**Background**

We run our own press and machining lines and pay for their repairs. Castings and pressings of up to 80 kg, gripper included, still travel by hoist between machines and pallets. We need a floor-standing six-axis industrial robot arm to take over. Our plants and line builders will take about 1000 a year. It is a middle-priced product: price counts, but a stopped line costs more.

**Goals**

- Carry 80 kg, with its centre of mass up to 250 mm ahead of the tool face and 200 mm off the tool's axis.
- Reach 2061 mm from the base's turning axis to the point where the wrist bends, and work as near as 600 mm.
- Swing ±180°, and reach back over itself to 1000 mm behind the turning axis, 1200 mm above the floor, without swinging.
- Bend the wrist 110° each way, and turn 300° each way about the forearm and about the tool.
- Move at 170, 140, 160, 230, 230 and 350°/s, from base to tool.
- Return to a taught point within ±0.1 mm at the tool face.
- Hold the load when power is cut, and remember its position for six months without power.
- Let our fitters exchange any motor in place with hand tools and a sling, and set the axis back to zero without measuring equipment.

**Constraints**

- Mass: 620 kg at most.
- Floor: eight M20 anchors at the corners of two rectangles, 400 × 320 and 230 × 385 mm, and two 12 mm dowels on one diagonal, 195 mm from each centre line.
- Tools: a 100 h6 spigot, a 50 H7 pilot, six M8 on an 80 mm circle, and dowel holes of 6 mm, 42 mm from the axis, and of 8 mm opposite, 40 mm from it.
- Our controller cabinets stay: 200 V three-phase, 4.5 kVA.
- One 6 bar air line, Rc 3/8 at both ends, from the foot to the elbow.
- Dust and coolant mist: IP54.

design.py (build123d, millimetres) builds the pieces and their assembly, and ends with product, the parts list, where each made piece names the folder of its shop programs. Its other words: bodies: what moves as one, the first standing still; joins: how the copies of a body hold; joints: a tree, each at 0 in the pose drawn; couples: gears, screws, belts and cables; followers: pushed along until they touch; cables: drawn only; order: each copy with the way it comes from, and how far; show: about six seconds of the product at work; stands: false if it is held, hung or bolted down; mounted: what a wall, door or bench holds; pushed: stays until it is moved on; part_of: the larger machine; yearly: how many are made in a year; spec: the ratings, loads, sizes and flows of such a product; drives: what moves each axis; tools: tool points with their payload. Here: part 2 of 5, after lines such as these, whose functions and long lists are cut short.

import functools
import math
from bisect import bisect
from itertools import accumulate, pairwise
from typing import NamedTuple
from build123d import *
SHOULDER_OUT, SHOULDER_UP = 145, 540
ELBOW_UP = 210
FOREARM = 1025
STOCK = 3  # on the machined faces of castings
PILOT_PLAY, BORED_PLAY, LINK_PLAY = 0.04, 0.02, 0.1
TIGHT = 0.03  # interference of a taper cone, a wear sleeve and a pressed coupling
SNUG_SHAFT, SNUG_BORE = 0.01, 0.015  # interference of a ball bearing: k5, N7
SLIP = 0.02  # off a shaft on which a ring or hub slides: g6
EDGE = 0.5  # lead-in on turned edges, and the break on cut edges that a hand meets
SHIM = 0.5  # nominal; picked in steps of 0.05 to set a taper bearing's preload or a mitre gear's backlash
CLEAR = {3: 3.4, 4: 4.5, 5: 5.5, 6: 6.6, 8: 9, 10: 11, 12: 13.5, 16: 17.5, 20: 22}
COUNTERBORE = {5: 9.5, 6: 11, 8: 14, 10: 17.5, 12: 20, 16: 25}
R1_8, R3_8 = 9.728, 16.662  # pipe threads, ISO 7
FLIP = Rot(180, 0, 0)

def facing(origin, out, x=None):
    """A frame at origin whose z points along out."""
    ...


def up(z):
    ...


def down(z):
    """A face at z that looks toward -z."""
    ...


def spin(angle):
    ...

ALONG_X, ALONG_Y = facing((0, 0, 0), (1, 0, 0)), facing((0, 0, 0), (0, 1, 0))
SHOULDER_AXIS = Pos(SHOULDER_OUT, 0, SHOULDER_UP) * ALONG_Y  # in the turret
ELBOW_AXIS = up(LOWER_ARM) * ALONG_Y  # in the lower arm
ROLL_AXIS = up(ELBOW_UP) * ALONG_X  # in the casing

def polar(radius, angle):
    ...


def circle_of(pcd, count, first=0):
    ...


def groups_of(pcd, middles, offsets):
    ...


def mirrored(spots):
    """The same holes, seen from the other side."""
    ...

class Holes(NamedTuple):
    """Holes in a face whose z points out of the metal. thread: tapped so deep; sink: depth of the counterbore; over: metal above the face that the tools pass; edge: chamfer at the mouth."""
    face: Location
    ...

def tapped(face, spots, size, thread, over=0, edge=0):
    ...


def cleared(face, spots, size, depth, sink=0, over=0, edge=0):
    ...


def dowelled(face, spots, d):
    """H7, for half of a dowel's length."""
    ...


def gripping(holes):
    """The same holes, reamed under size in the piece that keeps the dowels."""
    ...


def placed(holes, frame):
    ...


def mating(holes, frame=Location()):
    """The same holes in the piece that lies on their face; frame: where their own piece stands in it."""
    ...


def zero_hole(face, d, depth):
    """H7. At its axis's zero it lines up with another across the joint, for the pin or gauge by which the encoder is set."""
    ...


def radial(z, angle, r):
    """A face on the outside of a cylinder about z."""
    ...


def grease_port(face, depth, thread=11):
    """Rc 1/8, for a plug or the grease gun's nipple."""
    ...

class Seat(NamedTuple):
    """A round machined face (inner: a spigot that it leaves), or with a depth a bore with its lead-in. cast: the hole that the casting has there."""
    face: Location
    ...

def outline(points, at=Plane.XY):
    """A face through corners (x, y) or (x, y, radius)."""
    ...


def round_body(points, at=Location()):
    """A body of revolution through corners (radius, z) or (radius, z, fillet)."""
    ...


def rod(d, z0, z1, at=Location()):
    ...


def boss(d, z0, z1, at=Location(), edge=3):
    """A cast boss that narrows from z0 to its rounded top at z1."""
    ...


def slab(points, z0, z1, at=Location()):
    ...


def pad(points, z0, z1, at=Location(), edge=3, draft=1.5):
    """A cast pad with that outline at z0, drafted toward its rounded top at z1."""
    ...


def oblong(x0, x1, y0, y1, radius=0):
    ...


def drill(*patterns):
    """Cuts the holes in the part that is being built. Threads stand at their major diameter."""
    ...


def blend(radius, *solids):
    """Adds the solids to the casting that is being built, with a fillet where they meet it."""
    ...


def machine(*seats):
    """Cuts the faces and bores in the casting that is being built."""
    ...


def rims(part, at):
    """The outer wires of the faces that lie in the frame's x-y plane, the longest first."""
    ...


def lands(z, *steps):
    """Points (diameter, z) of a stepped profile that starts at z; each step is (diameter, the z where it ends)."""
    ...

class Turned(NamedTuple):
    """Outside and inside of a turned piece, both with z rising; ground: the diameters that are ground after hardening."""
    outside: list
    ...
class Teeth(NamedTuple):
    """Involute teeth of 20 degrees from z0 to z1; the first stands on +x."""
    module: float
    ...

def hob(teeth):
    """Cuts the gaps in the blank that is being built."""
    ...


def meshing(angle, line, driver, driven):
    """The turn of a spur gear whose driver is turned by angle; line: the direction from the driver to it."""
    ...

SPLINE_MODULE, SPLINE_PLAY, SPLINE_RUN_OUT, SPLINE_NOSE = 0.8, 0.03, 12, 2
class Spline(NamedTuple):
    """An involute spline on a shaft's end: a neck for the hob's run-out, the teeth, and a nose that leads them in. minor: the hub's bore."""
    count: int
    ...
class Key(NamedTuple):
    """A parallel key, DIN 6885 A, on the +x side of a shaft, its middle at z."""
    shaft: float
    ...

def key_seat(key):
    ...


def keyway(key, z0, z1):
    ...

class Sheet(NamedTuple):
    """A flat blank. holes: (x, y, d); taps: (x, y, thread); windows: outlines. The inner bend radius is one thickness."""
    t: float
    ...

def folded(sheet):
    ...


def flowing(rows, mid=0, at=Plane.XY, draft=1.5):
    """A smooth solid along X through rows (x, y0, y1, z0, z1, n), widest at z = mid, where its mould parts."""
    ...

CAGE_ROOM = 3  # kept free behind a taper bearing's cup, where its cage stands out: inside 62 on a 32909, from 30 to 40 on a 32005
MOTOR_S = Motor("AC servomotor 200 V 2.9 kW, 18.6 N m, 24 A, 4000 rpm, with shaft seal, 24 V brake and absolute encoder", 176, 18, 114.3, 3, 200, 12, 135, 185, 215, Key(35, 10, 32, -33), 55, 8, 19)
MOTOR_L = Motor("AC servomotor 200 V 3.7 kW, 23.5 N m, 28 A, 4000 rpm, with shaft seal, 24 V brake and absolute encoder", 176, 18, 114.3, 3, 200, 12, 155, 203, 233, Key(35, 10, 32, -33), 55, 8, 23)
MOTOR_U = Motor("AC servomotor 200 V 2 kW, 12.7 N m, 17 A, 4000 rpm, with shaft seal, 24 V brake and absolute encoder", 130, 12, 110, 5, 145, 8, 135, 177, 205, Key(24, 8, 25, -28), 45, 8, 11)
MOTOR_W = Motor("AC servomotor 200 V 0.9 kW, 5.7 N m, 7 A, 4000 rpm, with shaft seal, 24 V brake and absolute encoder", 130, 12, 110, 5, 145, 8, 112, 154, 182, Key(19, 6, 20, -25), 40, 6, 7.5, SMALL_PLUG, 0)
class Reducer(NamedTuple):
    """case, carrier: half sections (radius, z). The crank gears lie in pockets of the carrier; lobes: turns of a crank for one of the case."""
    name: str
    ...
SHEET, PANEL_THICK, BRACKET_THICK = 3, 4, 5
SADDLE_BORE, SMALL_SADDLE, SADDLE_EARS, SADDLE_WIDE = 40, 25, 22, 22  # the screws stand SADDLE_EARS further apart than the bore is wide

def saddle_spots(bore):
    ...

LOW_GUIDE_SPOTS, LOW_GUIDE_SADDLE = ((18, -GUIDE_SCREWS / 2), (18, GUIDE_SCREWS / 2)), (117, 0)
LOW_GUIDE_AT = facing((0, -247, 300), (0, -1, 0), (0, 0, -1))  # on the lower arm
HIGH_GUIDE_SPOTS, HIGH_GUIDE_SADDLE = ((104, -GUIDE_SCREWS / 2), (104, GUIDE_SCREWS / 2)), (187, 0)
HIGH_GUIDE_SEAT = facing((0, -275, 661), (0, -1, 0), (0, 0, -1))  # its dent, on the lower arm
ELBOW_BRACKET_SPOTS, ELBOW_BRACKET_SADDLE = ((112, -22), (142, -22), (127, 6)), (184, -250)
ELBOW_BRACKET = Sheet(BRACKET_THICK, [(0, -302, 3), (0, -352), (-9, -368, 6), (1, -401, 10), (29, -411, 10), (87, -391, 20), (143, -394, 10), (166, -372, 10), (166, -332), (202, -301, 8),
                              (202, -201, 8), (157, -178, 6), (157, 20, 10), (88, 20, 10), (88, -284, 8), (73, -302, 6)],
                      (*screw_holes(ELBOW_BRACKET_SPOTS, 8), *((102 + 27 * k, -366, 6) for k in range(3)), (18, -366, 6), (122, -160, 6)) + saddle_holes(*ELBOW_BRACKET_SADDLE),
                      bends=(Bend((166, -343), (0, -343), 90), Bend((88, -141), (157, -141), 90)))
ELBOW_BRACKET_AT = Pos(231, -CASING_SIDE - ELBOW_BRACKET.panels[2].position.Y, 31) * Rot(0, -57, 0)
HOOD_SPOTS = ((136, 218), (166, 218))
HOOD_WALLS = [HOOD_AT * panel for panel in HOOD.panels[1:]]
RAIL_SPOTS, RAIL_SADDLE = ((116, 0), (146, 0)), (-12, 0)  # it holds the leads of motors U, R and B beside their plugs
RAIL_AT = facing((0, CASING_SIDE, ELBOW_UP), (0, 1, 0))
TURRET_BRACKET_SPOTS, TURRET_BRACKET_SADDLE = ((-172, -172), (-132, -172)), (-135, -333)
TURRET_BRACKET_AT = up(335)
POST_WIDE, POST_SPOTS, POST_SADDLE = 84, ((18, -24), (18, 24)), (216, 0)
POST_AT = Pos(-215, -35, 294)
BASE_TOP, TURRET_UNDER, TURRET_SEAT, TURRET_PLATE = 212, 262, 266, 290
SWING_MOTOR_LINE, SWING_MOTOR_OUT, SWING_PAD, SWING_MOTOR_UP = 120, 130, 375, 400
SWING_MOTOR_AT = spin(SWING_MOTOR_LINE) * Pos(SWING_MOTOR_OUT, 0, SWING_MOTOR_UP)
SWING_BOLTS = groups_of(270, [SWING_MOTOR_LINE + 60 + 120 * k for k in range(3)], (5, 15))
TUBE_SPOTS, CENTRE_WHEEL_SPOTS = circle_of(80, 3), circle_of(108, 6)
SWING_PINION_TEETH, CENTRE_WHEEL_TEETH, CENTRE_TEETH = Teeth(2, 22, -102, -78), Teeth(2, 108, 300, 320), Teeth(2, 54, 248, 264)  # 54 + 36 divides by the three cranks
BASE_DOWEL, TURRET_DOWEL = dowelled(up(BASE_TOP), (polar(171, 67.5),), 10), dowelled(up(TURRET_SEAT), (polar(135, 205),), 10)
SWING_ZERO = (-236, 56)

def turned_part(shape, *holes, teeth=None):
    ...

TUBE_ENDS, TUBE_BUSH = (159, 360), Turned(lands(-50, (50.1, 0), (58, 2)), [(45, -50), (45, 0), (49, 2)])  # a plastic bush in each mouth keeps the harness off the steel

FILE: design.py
CABLE_TUBE = Turned(lands(TUBE_ENDS[0], (96, 165), (60 - SLIP, TUBE_ENDS[1])), lands(TUBE_ENDS[0], (50, TUBE_ENDS[1])))
CABLE_TUBE_HOLES = cleared(down(159), mirrored(TUBE_SPOTS), 5, 6)
CENTRE_GEAR = Turned(lands(CENTRE_TEETH.z0, (CENTRE_TEETH.tip, CENTRE_TEETH.z1), (100, 288), (126, 300), (90 - PILOT_PLAY, 322)), lands(CENTRE_TEETH.z0, (78 - SNUG_BORE, 258), (72, 312), (78 - SNUG_BORE, 322)),
                     (78 - SNUG_BORE, 90 - PILOT_PLAY))
CENTRE_GEAR_HOLES = Holes(up(300), CENTRE_WHEEL_SPOTS, 6, 15, 14)
CENTRE_WHEEL = Turned(lands(300, (CENTRE_WHEEL_TEETH.tip, 320)), lands(300, (90, 320)), (90,))
CENTRE_WHEEL_HOLES = cleared(up(320), CENTRE_WHEEL_SPOTS, 6, 20, 7)


def make_cable_tube():
    return turned_part(CABLE_TUBE, CABLE_TUBE_HOLES)


@functools.cache
def tube_bush():
    return turned_part(TUBE_BUSH)


def make_centre_gear():
    return turned_part(CENTRE_GEAR, CENTRE_GEAR_HOLES, teeth=CENTRE_TEETH)


def make_centre_wheel():
    return turned_part(CENTRE_WHEEL, CENTRE_WHEEL_HOLES, teeth=CENTRE_WHEEL_TEETH)


# Adapters and input gears stand in their motor's frame
def adapter_holes(motor, spots, thick, small):
    return cleared(up(0), spots, motor.screw, thick), cleared(up(0), small, 6, thick, thick - 8)


SWING_MOTOR_SPOTS = MOTOR_S.spots[:1] + MOTOR_S.spots[2:]
SWING_ADAPTER_FLAT = 88
SWING_BEARING_FLOAT = 1  # the motor's shaft places the input gear, so the 6310 slides in its H7 seat and stands off the floor
SWING_ADAPTER = Turned(lands(-55, (125 - LINK_PLAY, -25), (226, 0)), lands(-55, (110, -28 + SWING_BEARING_FLOAT), (62, -17), (72, -4), (MOTOR_S.pilot, 0)))
SWING_ADAPTER_HOLES = cleared(up(0), SWING_MOTOR_SPOTS, MOTOR_S.screw, 25)
SWING_PINION = Turned(lands(-102, (SWING_PINION_TEETH.tip, -78), (38, -61), (50 + SNUG_SHAFT, -57.15), (47, -55), (50 + SNUG_SHAFT, -28), (56, -25), (50, -4)),
                      lands(-102, (14, -92), (9, -55), *MOTOR_S.socket(-4)), (50 + SNUG_SHAFT, 50, 35))
SHOULDER_MOTOR_OUT, SHOULDER_MOTOR_TURN = 20, 65
SHOULDER_ADAPTER_SPOTS = circle_of(190, 2, 90)
SHOULDER_ADAPTER = Turned(lands(-30, (100 - BORED_PLAY, -20), (230, 0)), lands(-30, (62, -17), (72, -4), (MOTOR_L.pilot, 0)))
SHOULDER_ADAPTER_HOLES = adapter_holes(MOTOR_L, MOTOR_L.spots, 20, SHOULDER_ADAPTER_SPOTS)
SHOULDER_PINION_TEETH = Teeth(1.5, 18, -202, -184)
SHOULDER_PINION = Turned(lands(-202, (SHOULDER_PINION_TEETH.tip, -184), (23, -64), (50, -4)), lands(-202, (14, -168), (10, -55), *MOTOR_L.socket(-4)), (50, 35))
ELBOW_MOTOR_OUT, ELBOW_MOTOR_TURN = -5, 180
ELBOW_ADAPTER_SPOTS = circle_of(140, 2, 90)
ELBOW_ADAPTER = Turned(lands(-28, (80 - BORED_PLAY, -20), (166, 0)), lands(-28, (52, -19), (60, -6), (MOTOR_U.pilot, 0)))
ELBOW_ADAPTER_HOLES = adapter_holes(MOTOR_U, MOTOR_U.spots, 20, ELBOW_ADAPTER_SPOTS)
ELBOW_PINION_TEETH = Teeth(1.5, 18, -157, -139)
ELBOW_PINION = Turned(lands(-157, (ELBOW_PINION_TEETH.tip, -139), (23, -54), (42, -6)), lands(-157, (14, -144), (10, -45), *MOTOR_U.socket(-6)), (42, 24))


def input_gear(shape, teeth, motor):
    with BuildPart() as gear:
        revolve(shape.section, Axis.Z)
        hob(teeth)
        keyway(motor.key, motor.keyway_end, 0)
    return gear.part


def make_swing_adapter():
    with BuildPart() as adapter:
        revolve(SWING_ADAPTER.section, Axis.Z)
        split(bisect_by=Plane.YZ.offset(-SWING_ADAPTER_FLAT))  # room for the harness
        drill(SWING_ADAPTER_HOLES)
    return adapter.part


def make_shoulder_adapter():
    return turned_part(SHOULDER_ADAPTER, *SHOULDER_ADAPTER_HOLES)


def make_elbow_adapter():
    return turned_part(ELBOW_ADAPTER, *ELBOW_ADAPTER_HOLES)


def make_swing_input_gear():
    return input_gear(SWING_PINION, SWING_PINION_TEETH, MOTOR_S)


def make_shoulder_input_gear():
    return input_gear(SHOULDER_PINION, SHOULDER_PINION_TEETH, MOTOR_L)


def make_elbow_input_gear():
    return input_gear(ELBOW_PINION, ELBOW_PINION_TEETH, MOTOR_U)


# ---------------------------------------------------------------- turret and L axis (z of SHOULDER_AXIS is the robot's y)
SHOULDER_SEAT, SHOULDER_OUTPUT, SHOULDER_FACE, HUB_RADIUS = -76, -185, -218, 174
SHOULDER_RING = circle_of(300, 16)
SHOULDER_GROUPS = (30, 150, 270)
SHOULDER_SMALL, SHOULDER_LARGE = groups_of(244, SHOULDER_GROUPS, (5.5, 16.5, 27.5)), groups_of(194, SHOULDER_GROUPS, (9,))
SHOULDER_O_RING = -66
SHOULDER_CASE_DOWEL, SHOULDER_DOWEL = dowelled(up(SHOULDER_SEAT), (polar(150, 258.75),), 10), dowelled(down(SHOULDER_OUTPUT), mirrored([polar(122, 68)]), 10)
SHOULDER_REDUCER = Reducer(
    "cycloidal reducer 326 x 133, 3724 N m, with main bearings",
    [(128.05, -160), (137.5, -160), (137.5, -101), (163, -101, 1), (163, SHOULDER_SEAT), (137.5 - PILOT_PLAY / 2, SHOULDER_SEAT), (137.5 - PILOT_PLAY / 2, -68), (135, -68), (135, -64), (137.5 - PILOT_PLAY / 2, -64), (137.5 - PILOT_PLAY / 2, -53), (136.5, -52),
     (125.05, -52), (125.05, -85), (115.05, -85), (115.05, -140), (128.05, -140)],
    (Holes(up(SHOULDER_SEAT), SHOULDER_RING, 12, 26, 25), SHOULDER_CASE_DOWEL),
    [(17, SHOULDER_OUTPUT), (135 - LINK_PLAY / 2, SHOULDER_OUTPUT), (135 - LINK_PLAY / 2, -160.5), (128, -160.5), (128, -140.05), (115, -140.05), (115, -84.95), (125, -84.95), (125, -52), (17, -52)],
    (tapped(down(SHOULDER_OUTPUT), mirrored(SHOULDER_SMALL), 10, 20), tapped(down(SHOULDER_OUTPUT), mirrored(SHOULDER_LARGE), 16, 31), gripping(SHOULDER_DOWEL)),
    46, 44, Teeth(1.5, 66, -180, -166), SHOULDER_PINION_TEETH, 90, (-163, SHOULDER_OUTPUT))
SHOULDER_MOTOR_AT = SHOULDER_AXIS * up(SHOULDER_MOTOR_OUT) * spin(SHOULDER_MOTOR_TURN)

TURRET_HALF = [(236, 20, 60), (222, 88, 60), (196, 138, 30), (198, 186, 20), (176, 210, 20), (128, 214, 30), (70, 224, 150), (-70, 230, 150), (-135, 205, 60), (-205, 160, 80), (-258, 70, 50)]
TURRET_OUTLINE = [(236, 20, 60), (216, 76, 60), (172, 150, 80), (146, 212, 20), *TURRET_HALF[6:], *((x, -y, r) for x, y, r in TURRET_HALF[::-1])]
LIFTING_PADS, LIFTING_OUT, LIFTING_HOLES = (-105, 105), 234, (276.5, 316.5)
LIFTING_EDGE = 1.5  # the pads' draft takes up to 1 of this chamfer
DOME = [(0, 280), (156, 280), (150, 298, 3), (124, 298), (122, 345, 20), (48, 345, 6), (44, 358, 4), (0, 358)]
GEAR_ROOM = [(0, 225), (109, 225), (113, TURRET_UNDER), (113, 331, 9), (36, 331, 2), (33.5, 319), (27, 319), (27, 395), (0, 395)]
LEG = [(22, 280), (240, 280), (221, 346, 60), (317, 485, 172), (317, 545), (145, 545), (20, 432), (66, 385, 40), (50, 335, 40)]
CRADLE = [(224, 280), (239, 280), (220, 346, 61), (316, 485, 171), (316, 545), (307, 545), (307, 489, 162), (205, 349, 75)]
CRADLE_SIDE = [(-12, 280), (90, 280), (90, 451, 20), (0, 541), (-12, 541)]
BUTTRESS = ((284, [(116, -208, 10), (190, -198, 14), (196, -130, 20), (236, -72, 10), (230, -20, 8), (116, -20, 8)]),
            (372, [(121, -72, 10), (146, -71, 14), (176, -69, 20), (226, -66, 10), (222, -20, 8), (121, -20, 8)]))
LEG_POCKETS = (([(0, 292), (-150, 292, 6), (-56, 358, 8), (0, 358)], 174), ([(0, 292), (-72, 292, 8), (-52, 358, 8), (0, 358)], 200))  # cored from the far side
TOP_TAB, SHOULDER_ZERO, TOP_TAB_HOLE = [(152, 690), (236, 680), (234, 752, 8), (196, 748, 8), (176, 760, 8), (152, 752, 8)], (176, 740), (220, 716)
FRONT_BLOCK = oblong(215, 250, 52, 76, 6)
UPRIGHT = Plane.XZ.location  # its z is the robot's -y
SWING_PAD_AT = SWING_MOTOR_AT * up(SWING_PAD - SWING_MOTOR_UP)
SHOULDER_PAD_AT = SHOULDER_MOTOR_AT * up(-SHOULDER_MOTOR_OUT)
TURRET_BOLTS = cleared(up(298), SWING_BOLTS, 12, 32, 2)
TURRET_RING_HOLES = cleared(SHOULDER_AXIS * up(-4), SHOULDER_RING, 12, 76, 13, edge=EDGE)
TURRET_PORTS = (grease_port(SHOULDER_AXIS * Pos(*polar(128, 214), -4), 50), grease_port(Pos(*polar(80, 240), 345), 20, 17))  # inlet of L, outlet of S
SHOULDER_VENT = grease_port(SHOULDER_AXIS * Pos(*polar(128, 260), -4), 50)  # for the breather, at the top of the grease room of L
SWING_STOP_AT, SWING_STOP_SUNK = Pos(212, 0) * down(TURRET_UNDER + 2), 40
SWING_STOP = Turned(lands(-SWING_STOP_SUNK + 1, (36 - BORED_PLAY, 0), (40, 50)), lands(-SWING_STOP_SUNK + 1, (CLEAR[8], 33), (COUNTERBORE[8], 50)))  # its spigot takes the blow, 200 MPa at peak torque
SHOULDER_STOP_AT, BUFFER_D, BUFFER_HIGH = Pos(-76, -110, 382), 40, 15  # the arm's rear block meets the buffer at -91 degrees
LEAD_PAD_AT = Pos(88, 52, 384) * spin(35)  # for the saddle of motor L's leads
TURRET_HOLES = (tapped(SWING_STOP_AT * up(-SWING_STOP_SUNK), ((0, 0),), 8, 20), TURRET_BOLTS, TURRET_RING_HOLES, *TURRET_PORTS, SHOULDER_VENT,
                tapped(SWING_PAD_AT, SWING_MOTOR_SPOTS, 12, 20),
                tapped(SHOULDER_PAD_AT, MOTOR_L.spots, 12, 30), tapped(SHOULDER_PAD_AT, SHOULDER_ADAPTER_SPOTS, 6, 14),
                *(tapped(facing((0, way * LIFTING_OUT, 0), (0, way, 0), (-way, 0, 0)), tuple((x, z) for x in LIFTING_PADS for z in LIFTING_HOLES), 12, 20, edge=LIFTING_EDGE) for way in (-1, 1)),
                tapped(TURRET_BRACKET_AT, TURRET_BRACKET_SPOTS, 8, 16), tapped(POST_AT, POST_SPOTS, 8, 16), Holes(UPRIGHT * up(31), (TOP_TAB_HOLE,), 10, 22, edge=EDGE),
                tapped(SHOULDER_STOP_AT, ((0, 0),), 8, 26), tapped(LEAD_PAD_AT, saddle_spots(SMALL_SADDLE), 5, 14), mating(TURRET_DOWEL), gripping(mating(SHOULDER_CASE_DOWEL, SHOULDER_AXIS)),
                zero_hole(Pos(*SWING_ZERO, TURRET_PLATE), 8, 30), zero_hole(UPRIGHT * Pos(*SHOULDER_ZERO, 31), 10, 22))
SWING_EARS = [SWING_PAD_AT * Pos(u, v) for u, v in SWING_MOTOR_SPOTS]
CENTRE_SHOULDER = down(322.3)  # the centre gear floats 0.3 between it and the carrier
TURRET_SEATS = (Seat(SWING_STOP_AT, 42), Seat(SWING_STOP_AT, 36, depth=SWING_STOP_SUNK), Seat(down(TURRET_UNDER), 294, depth=4, cast=226), Seat(CENTRE_SHOULDER, 72, cast=54), Seat(CENTRE_SHOULDER, 60, depth=38, cast=54),
                Seat(SWING_PAD_AT, 152, cast=119), *(Seat(ear, 44) for ear in SWING_EARS), Seat(SWING_PAD_AT, 125, depth=31, cast=119),
                Seat(SHOULDER_AXIS * down(SHOULDER_SEAT), 334, cast=269), Seat(SHOULDER_AXIS * down(SHOULDER_SEAT), 275, depth=26, cast=269),
                Seat(SHOULDER_AXIS, 238, cast=94), Seat(SHOULDER_AXIS, 100, depth=23, cast=94))


@functools.cache
def turret_gear_room():
    with BuildPart() as room:
        add(round_body(GEAR_ROOM))
        add(round_body([(0, -83), (32, -83, 6), (32, -54), (52, -54, 4), (52, -28), (59.5, -28), (59.5, 35), (0, 35)], SWING_PAD_AT))
    return room.part


def turret_hub_room():
    return round_body([(0, -85), (134.5, -85), (134.5, -49), (86, -49, 5), (84, -20, 8), (47, -20), (47, 10), (0, 10)], SHOULDER_AXIS)


@functools.cache
def turret_skin():
    with BuildPart() as skin:
        add(pad(TURRET_OUTLINE, TURRET_UNDER, TURRET_PLATE, edge=5))
        blend(4, round_body(DOME))
        blend(4, *(pad(oblong(x - 21, x + 21, -19, 19, 5), TURRET_UNDER, 330, Pos(0, way * (LIFTING_OUT - 19)), draft=1) for x in LIFTING_PADS for way in (-1, 1)))
        add([pad(oblong(-190, -112, -190, -154, 10), TURRET_UNDER, TURRET_BRACKET_AT.position.Z), pad(oblong(0, 38, -40, 40, 8), -10, 0, POST_AT, 1.5)])
        add([boss(54, 280, 336, Pos(SWING_STOP_AT.position.X, 0), 8), boss(BUFFER_D + 4, 280 - SHOULDER_STOP_AT.position.Z, 0, SHOULDER_STOP_AT, 2), pad(FRONT_BLOCK, 304, 346),
             pad(oblong(-16, 16, -35, 35, 10), 280 - LEAD_PAD_AT.position.Z, 0, LEAD_PAD_AT, 2, 1)])
        add([boss(144, 280 - SWING_PAD, STOCK, SWING_PAD_AT, 2), *(boss(34, 280 - SWING_PAD, STOCK, ear, 2) for ear in SWING_EARS)])
        leg = slab(LEG, 8, 68, UPRIGHT)
        add(leg.fillet(6, [edge for edge in leg.edges() if edge.bounding_box().size.Y < 1e-3 and 281 < edge.center().Z < 540 and edge.center().X > 200]))
        add(round_body([(0, -79), (164, -79), (165, -72), (HUB_RADIUS, -72, 5), (HUB_RADIUS, -4, 8), (117, -4), (116, STOCK), (0, STOCK)], SHOULDER_AXIS))
        add(slab(CRADLE, -110, 14, UPRIGHT) & slab(CRADLE_SIDE, 190, 330, ALONG_X))
        add(Solid.make_loft([outline(corners, up(z)).outer_wire() for z, corners in BUTTRESS], ruled=True))
        blend(5, slab(TOP_TAB, 12, 31, UPRIGHT))
        add([slab(corners, 134, x, ALONG_X) for corners, x in LEG_POCKETS], mode=Mode.SUBTRACT)
    return skin.part


def make_turret():
    with BuildPart() as turret:
        add(turret_skin())
        add([turret_gear_room(), turret_hub_room()], mode=Mode.SUBTRACT)
        machine(*TURRET_SEATS)
        chamfer(rims(turret.part, SHOULDER_AXIS)[0].edges(), EDGE)
        drill(*TURRET_HOLES)
    return turret.part


def make_swing_stop():
    return turned_part(SWING_STOP)


def stop_buffer():
    with BuildPart() as buffer:
        add([round_body([(0, 0), (BUFFER_D / 2, 0), (BUFFER_D / 2, BUFFER_HIGH, 3), (0, BUFFER_HIGH)]), rod(8, -23, 0)])
    return buffer.part


# ---------------------------------------------------------------- lower arm and U axis
ELBOW_SEAT, ELBOW_OUTPUT, ELBOW_FACE, ELBOW_O_RING = -104, -165, -191, -97
ELBOW_RING = circle_of(222, 16)
ELBOW_GROUPS = (90, 210, 330)
ELBOW_LARGE, ELBOW_SMALL = groups_of(152, ELBOW_GROUPS, (9,)) + groups_of(110, ELBOW_GROUPS, (11,)), groups_of(154, ELBOW_GROUPS, (25,))
ELBOW_CASE_DOWEL, ELBOW_DOWEL = dowelled(up(ELBOW_SEAT), (polar(111, 191.25),), 8), dowelled(down(ELBOW_OUTPUT), mirrored([polar(80, 127)]), 8)
ELBOW_REDUCER = Reducer(
    "cycloidal reducer 244 x 77, 1470 N m, with main bearings",
    [(91.03, -150), (97.5, -150), (97.5, -126), (122, -126, 1), (122, ELBOW_SEAT), (100 - PILOT_PLAY / 2, ELBOW_SEAT), (100 - PILOT_PLAY / 2, -99), (97.5, -99), (97.5, -95), (100 - PILOT_PLAY / 2, -95), (100 - PILOT_PLAY / 2, -89), (99, -88),
     (88.05, -88), (88.05, -110), (82.05, -110), (82.05, -113), (57.55, -113), (57.55, -128), (82.05, -128), (82.05, -135), (91.03, -135)],
    (Holes(up(ELBOW_SEAT), ELBOW_RING, 10, 23, 22), ELBOW_CASE_DOWEL),
    [(17, ELBOW_OUTPUT), (91 - LINK_PLAY / 2, ELBOW_OUTPUT), (91 - LINK_PLAY / 2, -135.05), (82, -135.05), (82, -128.05), (57.5, -128.05), (57.5, -112.95), (82, -112.95), (82, -109.95), (88, -109.95), (88, -88), (17, -88)],
    (tapped(down(ELBOW_OUTPUT), mirrored(ELBOW_LARGE), 12, 19), tapped(down(ELBOW_OUTPUT), mirrored(ELBOW_SMALL), 10, 17), gripping(ELBOW_DOWEL)),
    60, 17, Teeth(1.5, 42, -160, -146), ELBOW_PINION_TEETH, 30, (-143, ELBOW_OUTPUT))

ARM_PARTING = -178
ARM_FRAME = Plane((0, 0, 0), x_dir=(0, 0, 1), z_dir=(0, 1, 0))  # rows: along the arm, rear and front, outer and inner side
ARM_ROWS = [(20, -149, 149, -230, -110, (5, 4)), (110, -137, 137, -244, -108, (6.5, 4.5)), (250, -108, 108, -244, -108, (7, 4.5)), (350, -104, 104, -247, -128, (5.5, 4.5)),
            (460, -102, 102, -272, -164, (4, 4.5)), (620, -102, 102, -272, -166, (4, 4.5)), (745, -110, 110, -272, -166, (4, 4.5)), (800, -116, 116, -250, -150, (4, 4)), (862, -118, 118, -187, -144, (4, 3))]
ARM_ROOM_ROWS = [(172, -104, 104, -230, -121, (4, 4)), (250, -95, 95, -234, -119, (5, 4.5)), (350, -93, 93, -238, -146, (4.5, 4.5)), (460, -93, 93, -263, -174, (4, 4.5)),
                 (620, -93, 93, -263, -175, (4, 4.5)), (728, -97, 97, -260, -177, (4, 4))]
ARM_ROOM_MID = -200
CORE_HOLES, CORE_HOLE_D = (310, 590), 80
SHOULDER_HUB = [(0, SHOULDER_FACE), (143, SHOULDER_FACE, 5), (155, -203, 25), (156, ARM_PARTING), (154, -104, 4), (0, -104)]
SHOULDER_POCKET = [(0, -178), (141, -178, 2), (143, -100), (0, -100)]
SHOULDER_SCOOP = [(0, SHOULDER_FACE), (139, SHOULDER_FACE, 6), (162, -250), (162, -260), (0, -260)]
ELBOW_HUB = [(0, ELBOW_FACE), (108, ELBOW_FACE, 6), (123.5, -183, 5), (124, ARM_PARTING), (122.5, -128, 3), (0, -128)]
ELBOW_POCKET = [(0, -158), (101, -158, 2), (102, -120), (0, -120)]
ELBOW_SCOOP = [(0, ELBOW_FACE), (88, ELBOW_FACE, 6), (108, -280), (0, -280)]
SHOULDER_FACE_AT, ELBOW_FACE_AT = ALONG_Y * down(SHOULDER_FACE), ELBOW_AXIS * down(ELBOW_FACE)
ARM_BOLTS = (cleared(SHOULDER_FACE_AT, mirrored(SHOULDER_SMALL), 10, 35, 11, edge=EDGE), cleared(SHOULDER_FACE_AT, mirrored(SHOULDER_LARGE), 16, 35, 17, edge=EDGE),
             cleared(ELBOW_FACE_AT, mirrored(ELBOW_LARGE), 12, 28, 13, edge=EDGE), cleared(ELBOW_FACE_AT, mirrored(ELBOW_SMALL), 10, 28, 11, edge=EDGE))
ARM_PLUGS = (Holes(SHOULDER_FACE_AT, ((20, -80),), R3_8, 36, 13), Holes(ELBOW_FACE_AT, ((0, 62),), R3_8, 29, 13))  # grease outlets
ELBOW_ZERO, ELBOW_BLOCK_TOP = (56, -146), -140
ELBOW_BLOCK, ELBOW_BAR = oblong(80, 138, 107, 148, 6), oblong(-19, 100, 108, 166, 6)  # the elbow's stop meets the block at -82 degrees, and the bar's rear end at 208
SHOULDER_BLOCKS = ((oblong(-140, -84, -250, -205, 8), (-88, -228)), (oblong(60, 98, -262, -232, 6), (-92,)))  # rear and front stop: outline, y of the ends
HUB_PADS = ((oblong(145, 161, -12, 24, 3), (-160, -198), ALONG_Y), (oblong(112, 129, -24, 8, 3), (-160, -186), ELBOW_AXIS))
ARM_ZERO_AT = facing((SHOULDER_ZERO[0] - SHOULDER_OUT, -88, SHOULDER_ZERO[1] - SHOULDER_UP), (0, 1, 0))
ARM_HOLES = (*ARM_BOLTS, *ARM_PLUGS, tapped(LOW_GUIDE_AT, LOW_GUIDE_SPOTS, 6, 15), tapped(HIGH_GUIDE_SEAT, HIGH_GUIDE_SPOTS, 6, 15), mating(SHOULDER_DOWEL, ALONG_Y), mating(ELBOW_DOWEL, ELBOW_AXIS),
             zero_hole(ARM_ZERO_AT, 10, 16), zero_hole(ELBOW_AXIS * Pos(ELBOW_ZERO[0], -ELBOW_ZERO[1], ELBOW_BLOCK_TOP), 6, 12))
ARM_SEATS = (Seat(ALONG_Y * up(-178), 270, depth=7), Seat(ELBOW_AXIS * up(-158), 182, depth=7))


@functools.cache
def lower_arm_room():
    with BuildPart() as room:
        add(flowing(ARM_ROOM_ROWS, ARM_ROOM_MID, ARM_FRAME))
        add([round_body([(0, -200), (CORE_HOLE_D / 2, -200), (CORE_HOLE_D / 2 - 3, -70), (0, -70)], up(z) * ALONG_Y) for z in CORE_HOLES])
    return room.part


@functools.cache
def lower_arm_skin():
    with BuildPart() as skin:
        add(flowing(ARM_ROWS, ARM_PARTING, ARM_FRAME))
        add([round_body(SHOULDER_SCOOP, ALONG_Y * up(1)), round_body(ELBOW_SCOOP, ELBOW_AXIS * up(1))], mode=Mode.SUBTRACT)
        add([round_body(SHOULDER_HUB, ALONG_Y), round_body(ELBOW_HUB, ELBOW_AXIS)])
        add([boss(26, -10, 0, face * Pos(u, v), 1.5) for face, spots in ((LOW_GUIDE_AT, LOW_GUIDE_SPOTS), (HIGH_GUIDE_SEAT, HIGH_GUIDE_SPOTS)) for u, v in spots])
        blocks = [*((*block, ALONG_Y) for block in SHOULDER_BLOCKS), (ELBOW_BLOCK, (ELBOW_BLOCK_TOP,), ELBOW_AXIS), *HUB_PADS]
        add([*(pad(corners, ARM_PARTING, end, axis, 2) for corners, ends, axis in blocks for end in ends), boss(24, -30, 0, ARM_ZERO_AT, 2)])
        add(pad(ELBOW_BAR, ARM_PARTING + 4, ELBOW_BLOCK_TOP, ELBOW_AXIS, 2))
        add([round_body(SHOULDER_POCKET, ALONG_Y), round_body(ELBOW_POCKET, ELBOW_AXIS)], mode=Mode.SUBTRACT)
    return skin.part


def make_lower_arm():
    with BuildPart() as arm:
        add(lower_arm_skin())
        add(lower_arm_room(), mode=Mode.SUBTRACT)
        machine(*ARM_SEATS)
        drill(*ARM_HOLES)
    return arm.part


# ---------------------------------------------------------------- elbow casing and wrist drive (z of ROLL_AXIS is the casing's x)
CASING_REAR, CASING_FRONT, CASING_WALLS = 93, 228, (117, 204)
ELBOW_MOTOR_AT = ALONG_Y * up(ELBOW_MOTOR_OUT) * spin(ELBOW_MOTOR_TURN)
ELBOW_PAD_AT = ELBOW_MOTOR_AT * up(-20)
TWIST_WHEEL_TEETH, BEND_WHEEL_TEETH, ROLL_WHEEL_TEETH = Teeth(1.5, 58, 128, 142), Teeth(1.5, 85, 152, 166), Teeth(1.5, 90, 180, 194)


class WristDrive(NamedTuple):
    """line: direction of the motor from the forearm's axis; box: of its terminal box; screws: which of its four flange holes are used."""
    wheel: Teeth
    count: int
    line: float
    box: float
    screws: tuple
    end_screw: int

    @property
    def teeth(self):
        return Teeth(self.wheel.module, self.count, CASING_REAR - self.wheel.z1 - 1, CASING_REAR - self.wheel.z0 + 1)

    @property
    def centre(self):
        return ROLL_AXIS * Pos(*polar(self.wheel.module * (self.wheel.count + self.count) / 2, self.line), CASING_REAR)

    @property
    def motor_at(self):
        return self.centre * spin(self.box) * FLIP

    @property
    def spots(self):
        return tuple(MOTOR_W.spots[k] for k in self.screws)

    @property
    def pinion(self):
        return Turned(lands(self.teeth.z0, (self.teeth.tip, self.teeth.z1), (32, -7)), lands(self.teeth.z0, (CLEAR[6], -MOTOR_W.shaft), *MOTOR_W.socket(-7)), (MOTOR_W.key.shaft,))

    def rotor_at(self, wheel_angle):
        return self.centre * spin(meshing(wheel_angle, self.line, self.wheel, self.teeth)) * FLIP


TWIST_DRIVE = WristDrive(TWIST_WHEEL_TEETH, 38, 180, 90, (0, 1, 2, 3), 25)
BEND_DRIVE = WristDrive(BEND_WHEEL_TEETH, 39, 47, 0, (0, 2, 3), 50)
ROLL_DRIVE = WristDrive(ROLL_WHEEL_TEETH, 34, -47, 0, (0, 1, 3), 80)
WRIST_DRIVES = (ROLL_DRIVE, BEND_DRIVE, TWIST_DRIVE)

GEARBOX_FRAME = Plane((0, 0, ELBOW_UP), x_dir=(1, 0, 0), z_dir=(0, 1, 0))  # rows: forward, top and bottom, near and far side
GEARBOX_ROWS = [(CASING_REAR - STOCK, -140, 140, -140, 134, (6, 2.3)), (112, -140, 140, -137, 134, (6, 2.3)), (150, -139, 139, -128, 133, (5, 2.2)), (204, -133, 133, -124, 129, (3.4, 2.1)),
                (CASING_FRONT + STOCK, -124, 124, -124, 124, (2, 2))]
GEARBOX_ROOM = [(-112, -119, 108), (-112, 119, 108), (110, 119, 55), (110, -119, 55)]
MOTOR_FACE = [(-150, -68), (-5, -68), (-5, -150), (150, -150), (150, 150), (-150, 150)]  # the part of the rear wall that is machined
ELBOW_DRUM = [(0, -107), (123, -107), (123.5, -102), (126, -102, 2), (126, -76, 3), (101, -76), (100.5, -22), (0, -22)]
MOTOR_GUARD, GUARD_SWEEP = [(92, -30), (100.5, -30), (101, 0), (100, 48, 3), (93, 48, 3), (92, 0)], (-20, 135)  # round the front and underside of the elbow motor
NECK = [(0, 0), (-45, 112), (70, 138, 30), (98, 139), (98, 190), (215, 190), (224, 112, 20), (192, 80, 40), (134, -58, 6), (100, -58)]
WEB, WEB_SIDE = [(113, -58, 4), (135, -58, 4), (192, 104), (170, 112), (124, -18, 60)], [(-95, -60), (52, -60, 8), (106, 90), (106, 115), (-95, 115)]
ROOT = [(40, 0), (0, 98), (22, 126, 20), (92, 138), (160, 138), (176, 90), (128, -54), (84, -54)]  # a second wall, beside the motor's pad, closes drum, neck and web to a box
ROOT_SIDE, ROOT_THICK = 22, 28
NECK_BACK, NECK_BACK_SIDES = [*NECK[:4], *ROOT[-4:]], (76, 85)  # the neck's inner side, flush with the drum's flange, gives its pocket a floor
GUARD_RIB = [(94, 15), (142, 23), (146, 35), (92, 25)]
NECK_POCKET, NECK_POCKET_DEEP = [(128, 74, 10), (162, 12, 8), (192, 92, 10), (160, 98, 20)], 14
WEB_LUG, WEB_LUG_SIDES = [(145, -2), (165, -2, 4), (177, 42, 4), (158, 42)], (24, 48)
ELBOW_TAB, ELBOW_TAB_HOLE = [(30, -100), (85, -80), (88, -162, 6), (42, -160, 6)], (74, -146)
ELBOW_STOP_AT, ELBOW_STOP_D, ELBOW_STOP_SUNK = facing((104, -134, 112), (0, -1, 0)), 30, 44
ROLL_FLANGE_SPOTS = circle_of(220, 8, 22.5)
CASING_RING_HOLES, ROOT_HOLES = cleared(ALONG_Y * up(-76), ELBOW_RING, 10, 32), Holes(ALONG_Y * up(-ROOT_SIDE), (*ELBOW_RING[-3:], *ELBOW_RING[:2]), 18, ROOT_THICK + 2)  # five screws pass the second wall
# One under each motor's opening: fitted screws hold the casing by them while the motors' pilots are cut, and the first takes the roll housing's dowel
FIXTURE_HOLES = Holes(ROLL_AXIS * up(CASING_FRONT), tuple(polar(95, drive.line) for drive in WRIST_DRIVES), 8, 27, reamed=True)
FRONT_DOWEL = dowelled(up(CASING_FRONT), FIXTURE_HOLES.spots[:1], 8)
BRACKET_SEAT = ELBOW_BRACKET_AT * ELBOW_BRACKET.panels[2]

HOOD_SEATS = [(wall * down(SHEET), mirrored(spots)) for wall, spots in zip(HOOD_WALLS, (HOOD_SPOTS, mirrored(HOOD_SPOTS)))]
CASING_PORTS = (grease_port(facing((-101, -58, 0), (-1, 0, 0)), 46), *(grease_port(facing((160, 132.8, ELBOW_UP + z), (0, 1, 0)), 28) for z in (-40, 40)))  # inlet of U, inlet and outlet of the gearbox
CASING_HOLES = (ROOT_HOLES, CASING_RING_HOLES, *CASING_PORTS, tapped(ELBOW_PAD_AT, MOTOR_U.spots, 8, 25), tapped(ELBOW_PAD_AT, ELBOW_ADAPTER_SPOTS, 6, 14),
                tapped(ROLL_AXIS * up(CASING_FRONT), ROLL_FLANGE_SPOTS, 8, 16), *(tapped(drive.motor_at, drive.spots, 8, 15) for drive in WRIST_DRIVES),
                tapped(ELBOW_STOP_AT * up(-ELBOW_STOP_SUNK), ((0, 0),), 6, 15), tapped(BRACKET_SEAT, ELBOW_BRACKET_SPOTS, 8, 15), *(tapped(face, spots, 6, 11) for face, spots in HOOD_SEATS),
                tapped(RAIL_AT, RAIL_SPOTS, 6, 11), gripping(mating(ELBOW_CASE_DOWEL, ALONG_Y)), Holes(UPRIGHT * up(100), (ELBOW_TAB_HOLE,), 6.6, 18, edge=EDGE), zero_hole(UPRIGHT * Pos(*ELBOW_ZERO, 100), 6, 18))
BEARING_RELIEF = Seat(ROLL_AXIS * up(105), 28, depth=5)
CASING_SEATS = (Seat(ALONG_Y * down(ELBOW_SEAT), 250, cast=194), Seat(ALONG_Y * down(ELBOW_SEAT), 200, depth=17, cast=194),
                Seat(ELBOW_PAD_AT, 176, cast=74), Seat(ELBOW_PAD_AT, 80, depth=22, cast=74),
                Seat(ROLL_AXIS * up(CASING_FRONT), 270, cast=144), Seat(ROLL_AXIS * up(CASING_FRONT), 150, depth=26, cast=144),
                Seat(ROLL_AXIS * up(CASING_WALLS[0]), 35, depth=12), Seat(ELBOW_STOP_AT, ELBOW_STOP_D, depth=ELBOW_STOP_SUNK),
                *(Seat(drive.motor_at, MOTOR_W.pilot, depth=6, cast=70) for drive in WRIST_DRIVES))


@functools.cache
def casing_gear_room():
    room = slab(GEARBOX_ROOM, *CASING_WALLS, ROLL_AXIS)
    with BuildPart() as core:
        add(room.fillet(5, [edge for edge in room.edges() if edge.bounding_box().size.X < 1e-3]))
        add([rod(144, 190, 240, ROLL_AXIS), *(rod(70, -30, 10, drive.motor_at) for drive in WRIST_DRIVES)])
    return core.part


def casing_hub_room():
    return round_body([(0, -115), (97, -115), (97, -86), (62, -86, 4), (60, -45, 8), (37, -45), (37, -15), (0, -15)], ALONG_Y)


@functools.cache
def casing_skin():
    with BuildPart() as skin:
        add(flowing(GEARBOX_ROWS, 0, GEARBOX_FRAME))
        add([round_body(ELBOW_DRUM, ALONG_Y), slab(NECK, 85, 102, UPRIGHT), slab(ELBOW_TAB, 86, 100, UPRIGHT)])
        add(slab(WEB, -110, 100, UPRIGHT) & slab(WEB_SIDE, 100, 200, ALONG_X))
        add([slab(ROOT, ROOT_SIDE, ROOT_SIDE + ROOT_THICK, UPRIGHT), slab(NECK_BACK, *NECK_BACK_SIDES, UPRIGHT), slab(GUARD_RIB, -44, 30, UPRIGHT), boss(48, -46, 0, ELBOW_STOP_AT)])
        add(pad(NECK_POCKET, 103, 102 - NECK_POCKET_DEEP, UPRIGHT, 4, 8), mode=Mode.SUBTRACT)
        add([Solid.revolve(outline(MOTOR_GUARD, Plane.XZ), GUARD_SWEEP[1], Axis.Z).moved(ALONG_Y * spin(GUARD_SWEEP[0])), pad(WEB_LUG, *WEB_LUG_SIDES, UPRIGHT, 2)])
        add([boss(22, STOCK, -24, drive.motor_at * Pos(u, v), 6) for drive in WRIST_DRIVES for u, v in drive.spots])
        add([boss(24, -45, 0, face * Pos(u, v), 2) for face, spots in ((BRACKET_SEAT, ELBOW_BRACKET_SPOTS), *HOOD_SEATS) for u, v in spots])
        add([boss(24, -18, 0, RAIL_AT * Pos(u, v), 2) for u, v in RAIL_SPOTS])
    return skin.part


def make_casing():
    with BuildPart() as casing:
        add(casing_skin())
        add([casing_gear_room(), casing_hub_room()], mode=Mode.SUBTRACT)
        add([slab(MOTOR_FACE, CASING_REAR - STOCK - 1, CASING_REAR, ROLL_AXIS), rod(BEARING_RELIEF.d, -BEARING_RELIEF.depth, 1, BEARING_RELIEF.face)], mode=Mode.SUBTRACT)
        machine(*CASING_SEATS)
        drill(FIXTURE_HOLES, *CASING_HOLES)
    return casing.part


# The pin stands in its boss and wears a rubber sleeve; the screw only keeps it in. At the peak torque of U, 28 kN: 190 MPa in the pin, 120 on its bore
SLEEVE_D, SLEEVE_LONG, ELBOW_STOP_HEAD = 40, 20, -1
ELBOW_STOP = Turned(lands(-ELBOW_STOP_SUNK, (ELBOW_STOP_D - BORED_PLAY, SLEEVE_LONG), (35, SLEEVE_LONG + 2)), lands(-ELBOW_STOP_SUNK, (CLEAR[6], ELBOW_STOP_HEAD), (COUNTERBORE[6], SLEEVE_LONG + 2)))


def make_elbow_stop():
    return turned_part(ELBOW_STOP)


def make_roll_pinion():
    return input_gear(ROLL_DRIVE.pinion, ROLL_DRIVE.teeth, MOTOR_W)


def make_bend_pinion():
    return input_gear(BEND_DRIVE.pinion, BEND_DRIVE.teeth, MOTOR_W)


def make_twist_pinion():
    return input_gear(TWIST_DRIVE.pinion, TWIST_DRIVE.teeth, MOTOR_W)


ROLL_NOSE, ROLL_CASE = 342, (346, 404)
ROLL_SEAL_TRACK = 120.6  # a steel sleeve keeps the lip off the aluminium
RETAINER_SPOTS, ROLL_WHEEL_SPOTS = circle_of(108, 6), circle_of(56, 6)
FOREARM_SPOTS, ROLL_ZERO = circle_of(150, 12, 15), 300
# Sixteen screws of class 12.9, 14 kN each, hold 1700 N m by friction against a peak of 980; the pilot centres the carrier, and one dowel clocks it
ROLL_BOLTS = (*circle_of(104, 3, 60), *groups_of(104, (60, 180, 300), (14, 28)), polar(38, 60))
ROLL_DOWEL, FOREARM_DOWEL = dowelled(up(ROLL_NOSE), (polar(38, 180),), 8), dowelled(up(ROLL_CASE[1]), (polar(75, 30),), 6)
ROLL_HOUSING = Turned([*lands(212, (150 - PILOT_PLAY, CASING_FRONT), (244, 244)), (196, 244), (188, 250), (168, 296), *lands(296, (168, 324), (120, ROLL_NOSE))], lands(212, (90, 234), (80, 289), (68, 303), (62, 303 + CAGE_ROOM), (56, ROLL_NOSE)))
ROLL_HOUSING_HOLES = (cleared(up(244), ROLL_FLANGE_SPOTS, 8, 16), tapped(down(212), mirrored(RETAINER_SPOTS), 5, 10), tapped(up(ROLL_NOSE), ROLL_BOLTS, 6, 19),
                      gripping(mating(FRONT_DOWEL)), gripping(ROLL_DOWEL), zero_hole(radial(310, ROLL_ZERO, 84), 6, 10))
RETAINER = Turned(lands(204, (124, 212), (89.9, 215 - SHIM)), lands(204, (82, 215 - SHIM)))
ROLL_SHIM = Sheet(SHIM, oblong(-44.8, 44.8, -44.8, 44.8, 44.8), ((0, 0, 82),))
BEND_SHAFT_SHIM = Sheet(SHIM, oblong(-23.4, 23.4, -23.4, 23.4, 23.4), ((0, 0, 40.5),))
RETAINER_HOLES = cleared(down(204), mirrored(RETAINER_SPOTS), 5, 8)
SEAL_RING = Turned(lands(326, (170, ROLL_CASE[0])), lands(326, (136, ROLL_CASE[0])))
SEAL_RING_HOLES = Holes(up(ROLL_CASE[0]), FOREARM_SPOTS, 8, 24, 23)
SEAL_RING_PLUG = grease_port(radial(339, 240, 85), 18)  # inlet of R
ROLL_SUN_TEETH = Teeth(1.25, 33, 343, 361)
ROLL_SLEEVE = Turned(lands(194, (65 + TIGHT, 232), (72, 240), (52, 288), (45 + TIGHT, 303), (37, 343), (ROLL_SUN_TEETH.tip, 361)), lands(194, (47, 240), (41, 243), (27, 361)),
                     (65 + TIGHT, 45 + TIGHT, 47))
ROLL_SLEEVE_HOLES = tapped(down(194), mirrored(ROLL_WHEEL_SPOTS), 5, 13)
ROLL_WHEEL = Turned(lands(180, (ROLL_WHEEL_TEETH.tip, 194), (47 - PILOT_PLAY, 198 - SHIM)), lands(180, (40, 198 - SHIM)), (47 - PILOT_PLAY,))
ROLL_WHEEL_HOLES = cleared(down(180), mirrored(ROLL_WHEEL_SPOTS), 5, 14, 5.5)
ROLL_REDUCER = Reducer(
    "hollow cycloidal reducer 168 x 66, 490 N m, with main bearings",
    [(61, 342.5), (68 - PILOT_PLAY / 2, 342.5), (68 - PILOT_PLAY / 2, ROLL_CASE[0]), (83, ROLL_CASE[0], 1), (83, ROLL_CASE[1], 1), (64, ROLL_CASE[1]), (64, 385), (59, 385), (59, 372), (61, 372)],
    (cleared(up(ROLL_CASE[1]), FOREARM_SPOTS, 8, 58), Holes(up(ROLL_CASE[1]), circle_of(174, 4), 20, 58), gripping(FOREARM_DOWEL)),  # the second are its four flutes
    [(60.02, 338), (63.95, 338), (63.95, 342.45), (60.95, 342.45), (60.95, 371.95), (58.95, 371.95), (58.95, 385.05), (63.95, 385.05), (63.95, 400), (20, 400), (20, 392.5), (14, 392.5), (14, 363), (23.5, 363), (23.5, ROLL_NOSE), (60.02, ROLL_NOSE)],
    (cleared(up(400), ROLL_BOLTS, 6, 58, 35), mating(ROLL_DOWEL)),
    40, 6.5, Teeth(1.25, 30, 345, 359), ROLL_SUN_TEETH, 0, (362, ROLL_NOSE))

# The shafts of B and T. The forearm brings the bend tube and the twist bar with it, each fast at its front end; their rear splines slide in grease.
BEND_SPLINE, TWIST_SPLINE = Spline(27, 22, 21.1), Spline(16, 16, 12)
SHAFT_BORE, TWIST_D, RELIEF = 17, 15, 5
BEND_WHEEL_KEY = Key(25, 5, 20, 183)
BEND_WHEEL_END = 197.5  # it floats on its key, so that the bearings behind it aren't jammed
BEND_WHEEL = Turned(lands(152, (BEND_WHEEL_TEETH.tip, 166), (44, 178), (35, BEND_WHEEL_END - CAGE_ROOM), (29, BEND_WHEEL_END)), lands(152, (37 - SNUG_BORE, 161), (32, 169), (25, BEND_WHEEL_END)), (37 - SNUG_BORE, 25))
BEND_TUBE_D, BEND_TUBE_BORE, BEND_TUBE_ENDS = 30, 20, (430, 925)
TUBE_PILOT, TUBE_PILOT_LONG = 24, 18
TUBE_SPLINE = BEND_SPLINE.teeth(TUBE_PILOT_LONG + BEND_SPLINE.reach)  # from either mouth
TUBE_BEARING = TUBE_SPLINE.z1 + RELIEF + 1
TUBE_END = lands(0, (TUBE_PILOT, TUBE_SPLINE.z0), (BEND_SPLINE.minor, TUBE_SPLINE.z1), (25, TUBE_SPLINE.z1 + RELIEF))
TUBE_REAR = [*TUBE_END, *lands(TUBE_END[-1][1], (21 - SNUG_BORE, TUBE_BEARING + 4))]
BEND_TUBE = Turned(lands(BEND_TUBE_ENDS[0], (BEND_TUBE_D, BEND_TUBE_ENDS[1])),
                   [*((d, BEND_TUBE_ENDS[0] + z) for d, z in [*TUBE_REAR, (BEND_TUBE_BORE, TUBE_REAR[-1][1])]), *((d, BEND_TUBE_ENDS[1] - z) for d, z in [(BEND_TUBE_BORE, TUBE_END[-1][1]), *TUBE_END[::-1]])],
                   (21 - SNUG_BORE,))
BEND_TUBE_SPLINES = [sorted(end + way * z for z in (TUBE_SPLINE.z0, TUBE_SPLINE.z1)) for end, way in zip(BEND_TUBE_ENDS, (1, -1))]
BEND_TRACK, BEND_SHAFT_END = TUBE_PILOT - SLIP, BEND_TUBE_ENDS[0] + TUBE_PILOT_LONG + BEND_SPLINE.reach  # the front cone passes freely over the seal's track
BEND_SHAFT = Turned([*lands(171, (25 - SLIP, BEND_WHEEL_END)), *lands(198, (25 + TIGHT, 213), (31, 225), (25 + TIGHT, 240)), *lands(240.5, (BEND_TRACK, BEND_SHAFT_END - BEND_SPLINE.reach), *BEND_SPLINE.steps(BEND_SHAFT_END))],
                    lands(171, (SHAFT_BORE, BEND_SHAFT_END)), (25 - SLIP, 25 + TIGHT, BEND_TRACK))
TWIST_BAR_ENDS = (125, 570)  # bar and shaft are pressed into one coupling, as the lathe takes 500
TWIST_BAR_SPLINES = [TWIST_SPLINE.teeth(end, way) for end, way in zip(TWIST_BAR_ENDS, (-1, 1))]
TWIST_BAR = Turned(lands(TWIST_BAR_ENDS[0], *TWIST_SPLINE.steps(TWIST_BAR_ENDS[0], -1), (TWIST_D, TWIST_BAR_ENDS[1] - TWIST_SPLINE.reach), *TWIST_SPLINE.steps(TWIST_BAR_ENDS[1])), ground=(TWIST_D,))
COUPLING_HALF, COUPLING_SPLINE = TWIST_SPLINE.reach + 14, TWIST_SPLINE.reach - SPLINE_RUN_OUT
TWIST_COUPLING = Turned(lands(-COUPLING_HALF, (18, COUPLING_HALF)), lands(-COUPLING_HALF, (TWIST_D - TIGHT, -COUPLING_SPLINE), (TWIST_SPLINE.minor, COUPLING_SPLINE), (TWIST_D - TIGHT, COUPLING_HALF)))
WHEEL_SPLINE = TWIST_BAR_SPLINES[0]
TWIST_WHEEL = Turned(lands(101, (17 + SNUG_SHAFT, 103.9), (16.2, 105), (17 + SNUG_SHAFT, 115), (22, 128), (TWIST_WHEEL_TEETH.tip, 142), (24, 152), (20 - SLIP, 161)),
                     lands(101, (0, WHEEL_SPLINE.z0 - RELIEF), (16, WHEEL_SPLINE.z0), (TWIST_SPLINE.minor, WHEEL_SPLINE.z1), (16, 161)), (17 + SNUG_SHAFT, 20 - SLIP))


def make_roll_housing():
    return turned_part(ROLL_HOUSING, *ROLL_HOUSING_HOLES)


def make_bearing_retainer():
    return turned_part(RETAINER, RETAINER_HOLES)


def make_roll_shim():
    return folded(ROLL_SHIM)


def make_bend_shaft_shim():
    return folded(BEND_SHAFT_SHIM)


def make_seal_ring():
    return turned_part(SEAL_RING, SEAL_RING_HOLES, SEAL_RING_PLUG)


def make_roll_sleeve():
    return turned_part(ROLL_SLEEVE, ROLL_SLEEVE_HOLES, teeth=ROLL_SUN_TEETH)


def make_roll_wheel():
    return turned_part(ROLL_WHEEL, ROLL_WHEEL_HOLES, teeth=ROLL_WHEEL_TEETH)


def make_bend_wheel():
    with BuildPart() as wheel:
        revolve(BEND_WHEEL.section, Axis.Z)
        hob(BEND_WHEEL_TEETH)
        keyway(BEND_WHEEL_KEY, 152, BEND_WHEEL_END)
    return wheel.part


def make_bend_shaft():
    with BuildPart() as shaft:
        revolve(BEND_SHAFT.section, Axis.Z)
        hob(BEND_SPLINE.teeth(BEND_SHAFT_END))
        key_seat(BEND_WHEEL_KEY)
    return shaft.part


def make_bend_tube():
    with BuildPart() as tube:
        revolve(BEND_TUBE.section, Axis.Z)
        add([slab(BEND_SPLINE.bore, *span) for span in BEND_TUBE_SPLINES], mode=Mode.SUBTRACT)
    return tube.part


def make_twist_wheel():
    with BuildPart() as wheel:
        revolve(TWIST_WHEEL.section, Axis.Z)
        hob(TWIST_WHEEL_TEETH)
        add(slab(TWIST_SPLINE.bore, WHEEL_SPLINE.z0, WHEEL_SPLINE.z1), mode=Mode.SUBTRACT)
    return wheel.part


def make_twist_bar():
    with BuildPart() as bar:
        revolve(TWIST_BAR.section, Axis.Z)
        for teeth in TWIST_BAR_SPLINES:
            hob(teeth)
    return bar.part


def make_twist_coupling():
    with BuildPart() as coupling:
        revolve(TWIST_COUPLING.section, Axis.Z)
        add(slab(TWIST_SPLINE.bore, -COUPLING_SPLINE, COUPLING_SPLINE), mode=Mode.SUBTRACT)
    return coupling.part


# ---------------------------------------------------------------- forearm (x from the wrist centre)
FOREARM_REAR = ROLL_CASE[1] - FOREARM
FOREARM_FLANGE, FOREARM_SPIGOT = 12, 3.5
BEND_AXIS, BACK_AXIS = facing((0, 0, 0), (0, -1, 0)), facing((0, 0, 0), (-1, 0, 0))  # z toward the bend cover; z toward the elbow
BEND_SEAT, NOSE_SIDE, NOSE_RADIUS = 68, 58, 54
SUPPORT_BEARING, SIDE_SEAL, SIDE_TRACK = 35, 48, 70.6  # y of the 6912 and of the lip seal outside it; the seal's wear sleeve
BEND_ZERO, BEND_ZERO_SIDE = 225, 61
FOREARM_ROWS = [(-612, -66, 66, -66, 66, 2), (-565, -63, 63, -63, 63, 2), (-465, -52, 52, -52, 52, 2), (-400, -51, 51, -51, 51, 2), (-190, -50, 50, -50, 50, 2), (-122, -47, 47, -38, 38, 3.2), (-25, -46, 46, -38, 38, 3.6)]
FOREARM_ROOM_ROWS = [(-690, -52, 52, -52, 52, 2), (-570, -52, 52, -52, 52, 2), (-465, -43, 43, -43, 43, 2), (-200, -42, 42, -42, 42, 2), (-130, -37, 37, -29, 29, 2.6), (-90, -28, 28, -27, 27, 2)]
NOSE_DRUM = [(0, -NOSE_SIDE - STOCK), (NOSE_RADIUS - 1, -NOSE_SIDE - STOCK), (NOSE_RADIUS, 36, 8), (70, 52, 3), (70, BEND_SEAT + STOCK), (0, BEND_SEAT + STOCK)]
NOSE_ROOM = [(0, -95), (38, -95), (38, 40, 10), (46, 62), (52, 62), (52, 105), (0, 105)]
FOREARM_RIB = [(-611, 40), (-611, 81), (-592, 80, 20), (-478, 48), (-478, 40)]
SADDLES, SADDLE_TOP = ((611.5 - FOREARM, 16, 56), (811.5 - FOREARM, 12, 17)), 57  # place, half the length at the top and at the foot
BEND_RING = circle_of(128, 16, 11.25)
FOREARM_BOLTS = cleared(ALONG_X * up(FOREARM_REAR + FOREARM_FLANGE), FOREARM_SPOTS, 8, FOREARM_FLANGE + 4)
NOSE_PORT = grease_port(up(53.8), 20)  # inlet of the wrist's gears
BEND_CASE_DOWEL = dowelled(up(BEND_SEAT), (polar(64, 90),), 6)
# A set screw's cone bears on the flank of a groove and keeps the bearing cartridge on its shoulder, hot or cold; it is only nipped up, and locked
CARTRIDGE_D, GROOVE_D, GROOVE_FLANK = 62, 58, 73
CARTRIDGE_SCREW_AT = Pos(-GROOVE_FLANK, 0) * ALONG_Y
CARTRIDGE_SCREW_HOLE = tapped(CARTRIDGE_SCREW_AT * up(47), ((0, 0),), 6, 18)
FOREARM_HOLES = (FOREARM_BOLTS, NOSE_PORT, CARTRIDGE_SCREW_HOLE, Holes(BEND_AXIS * up(BEND_SEAT), BEND_RING, 6, 18, 15), tapped(up(SADDLE_TOP), tuple((x, y) for x, *_ in SADDLES for y in (-25, 25)), 8, 14, edge=EDGE),
                 mating(FOREARM_DOWEL, ALONG_X * up(-FOREARM)), placed(BEND_CASE_DOWEL, BEND_AXIS),
                 zero_hole(ALONG_X * radial(FOREARM_REAR + FOREARM_FLANGE / 2, ROLL_ZERO, 84), 6, 10), zero_hole(BEND_AXIS * radial(BEND_ZERO_SIDE, BEND_ZERO, 70), 6, 9))
CARTRIDGE_END = 80
SPIGOT_END = Seat(BACK_AXIS * up(FOREARM_SPIGOT - FOREARM_REAR), 136, cast=100)  # it turns close to the roll reducer's carrier, and is faced with the flange
FOREARM_SEATS = (Seat(BACK_AXIS * up(-FOREARM_REAR), 176, 128 - PILOT_PLAY), Seat(BEND_AXIS * up(BEND_SEAT), 146, cast=92), Seat(BEND_AXIS * up(BEND_SEAT), 110, depth=9, cast=92),
                 Seat(ALONG_Y * up(NOSE_SIDE), 112, cast=76), Seat(ALONG_Y * up(NOSE_SIDE), 90, depth=NOSE_SIDE - SIDE_SEAL, cast=76),
                 Seat(ALONG_Y * up(SIDE_SEAL), 85 - SNUG_BORE, depth=SIDE_SEAL - SUPPORT_BEARING, cast=76))
NOSE_BORES = ((65, 35), (CARTRIDGE_D, -CARTRIDGE_END))  # end cap and cartridge: diameter, x of the floor


@functools.cache
def forearm_room():
    with BuildPart() as room:
        add([flowing(FOREARM_ROOM_ROWS), round_body(NOSE_ROOM, BEND_AXIS)])
        add(round_body([(0, -100), (25, -100), (25, 0.5 - CARTRIDGE_END), (29.5, 0.5 - CARTRIDGE_END), (29.5, 95), (0, 95)], ALONG_X))
    return room.part


@functools.cache
def forearm_skin():
    with BuildPart() as skin:
        add(flowing(FOREARM_ROWS))
        blend(5, round_body(NOSE_DRUM, BEND_AXIS))
        add(round_body([(0, -FOREARM_SPIGOT), (84, -FOREARM_SPIGOT), (84, FOREARM_FLANGE, 1.5), (0, FOREARM_FLANGE)], ALONG_X * up(FOREARM_REAR)))
        add(boss(130, 0, STOCK, SPIGOT_END.face, 1))
        rib = slab(FOREARM_RIB, -8, 8)
        add([rib.fillet(4, [edge for edge in rib.edges() if edge.bounding_box().size.Z < 1e-3 and edge.center().Y > 55 and edge.center().X > -610]).moved(Rot(90 * k, 0, 0)) for k in range(4)])
        for x, top, foot in SADDLES:
            blend(6, Solid.make_loft([outline(oblong(x - half, x + half, -wide, wide, 10), up(z)).outer_wire() for z, half, wide in ((22, foot, 40), (42, (foot + 2 * top) / 3, 38), (SADDLE_TOP, top, 36))]))
    return skin.part


def make_forearm():
    with BuildPart() as forearm:
        add(forearm_skin())
        add(forearm_room(), mode=Mode.SUBTRACT)
        machine(SPIGOT_END, *FOREARM_SEATS)
        chamfer(rims(forearm.part, FOREARM_SEATS[0].face)[0].edges(), EDGE)
        add([rod(d, floor, 60, ALONG_X) for d, floor in NOSE_BORES], mode=Mode.SUBTRACT)
        drill(*FOREARM_HOLES)
    return forearm.part
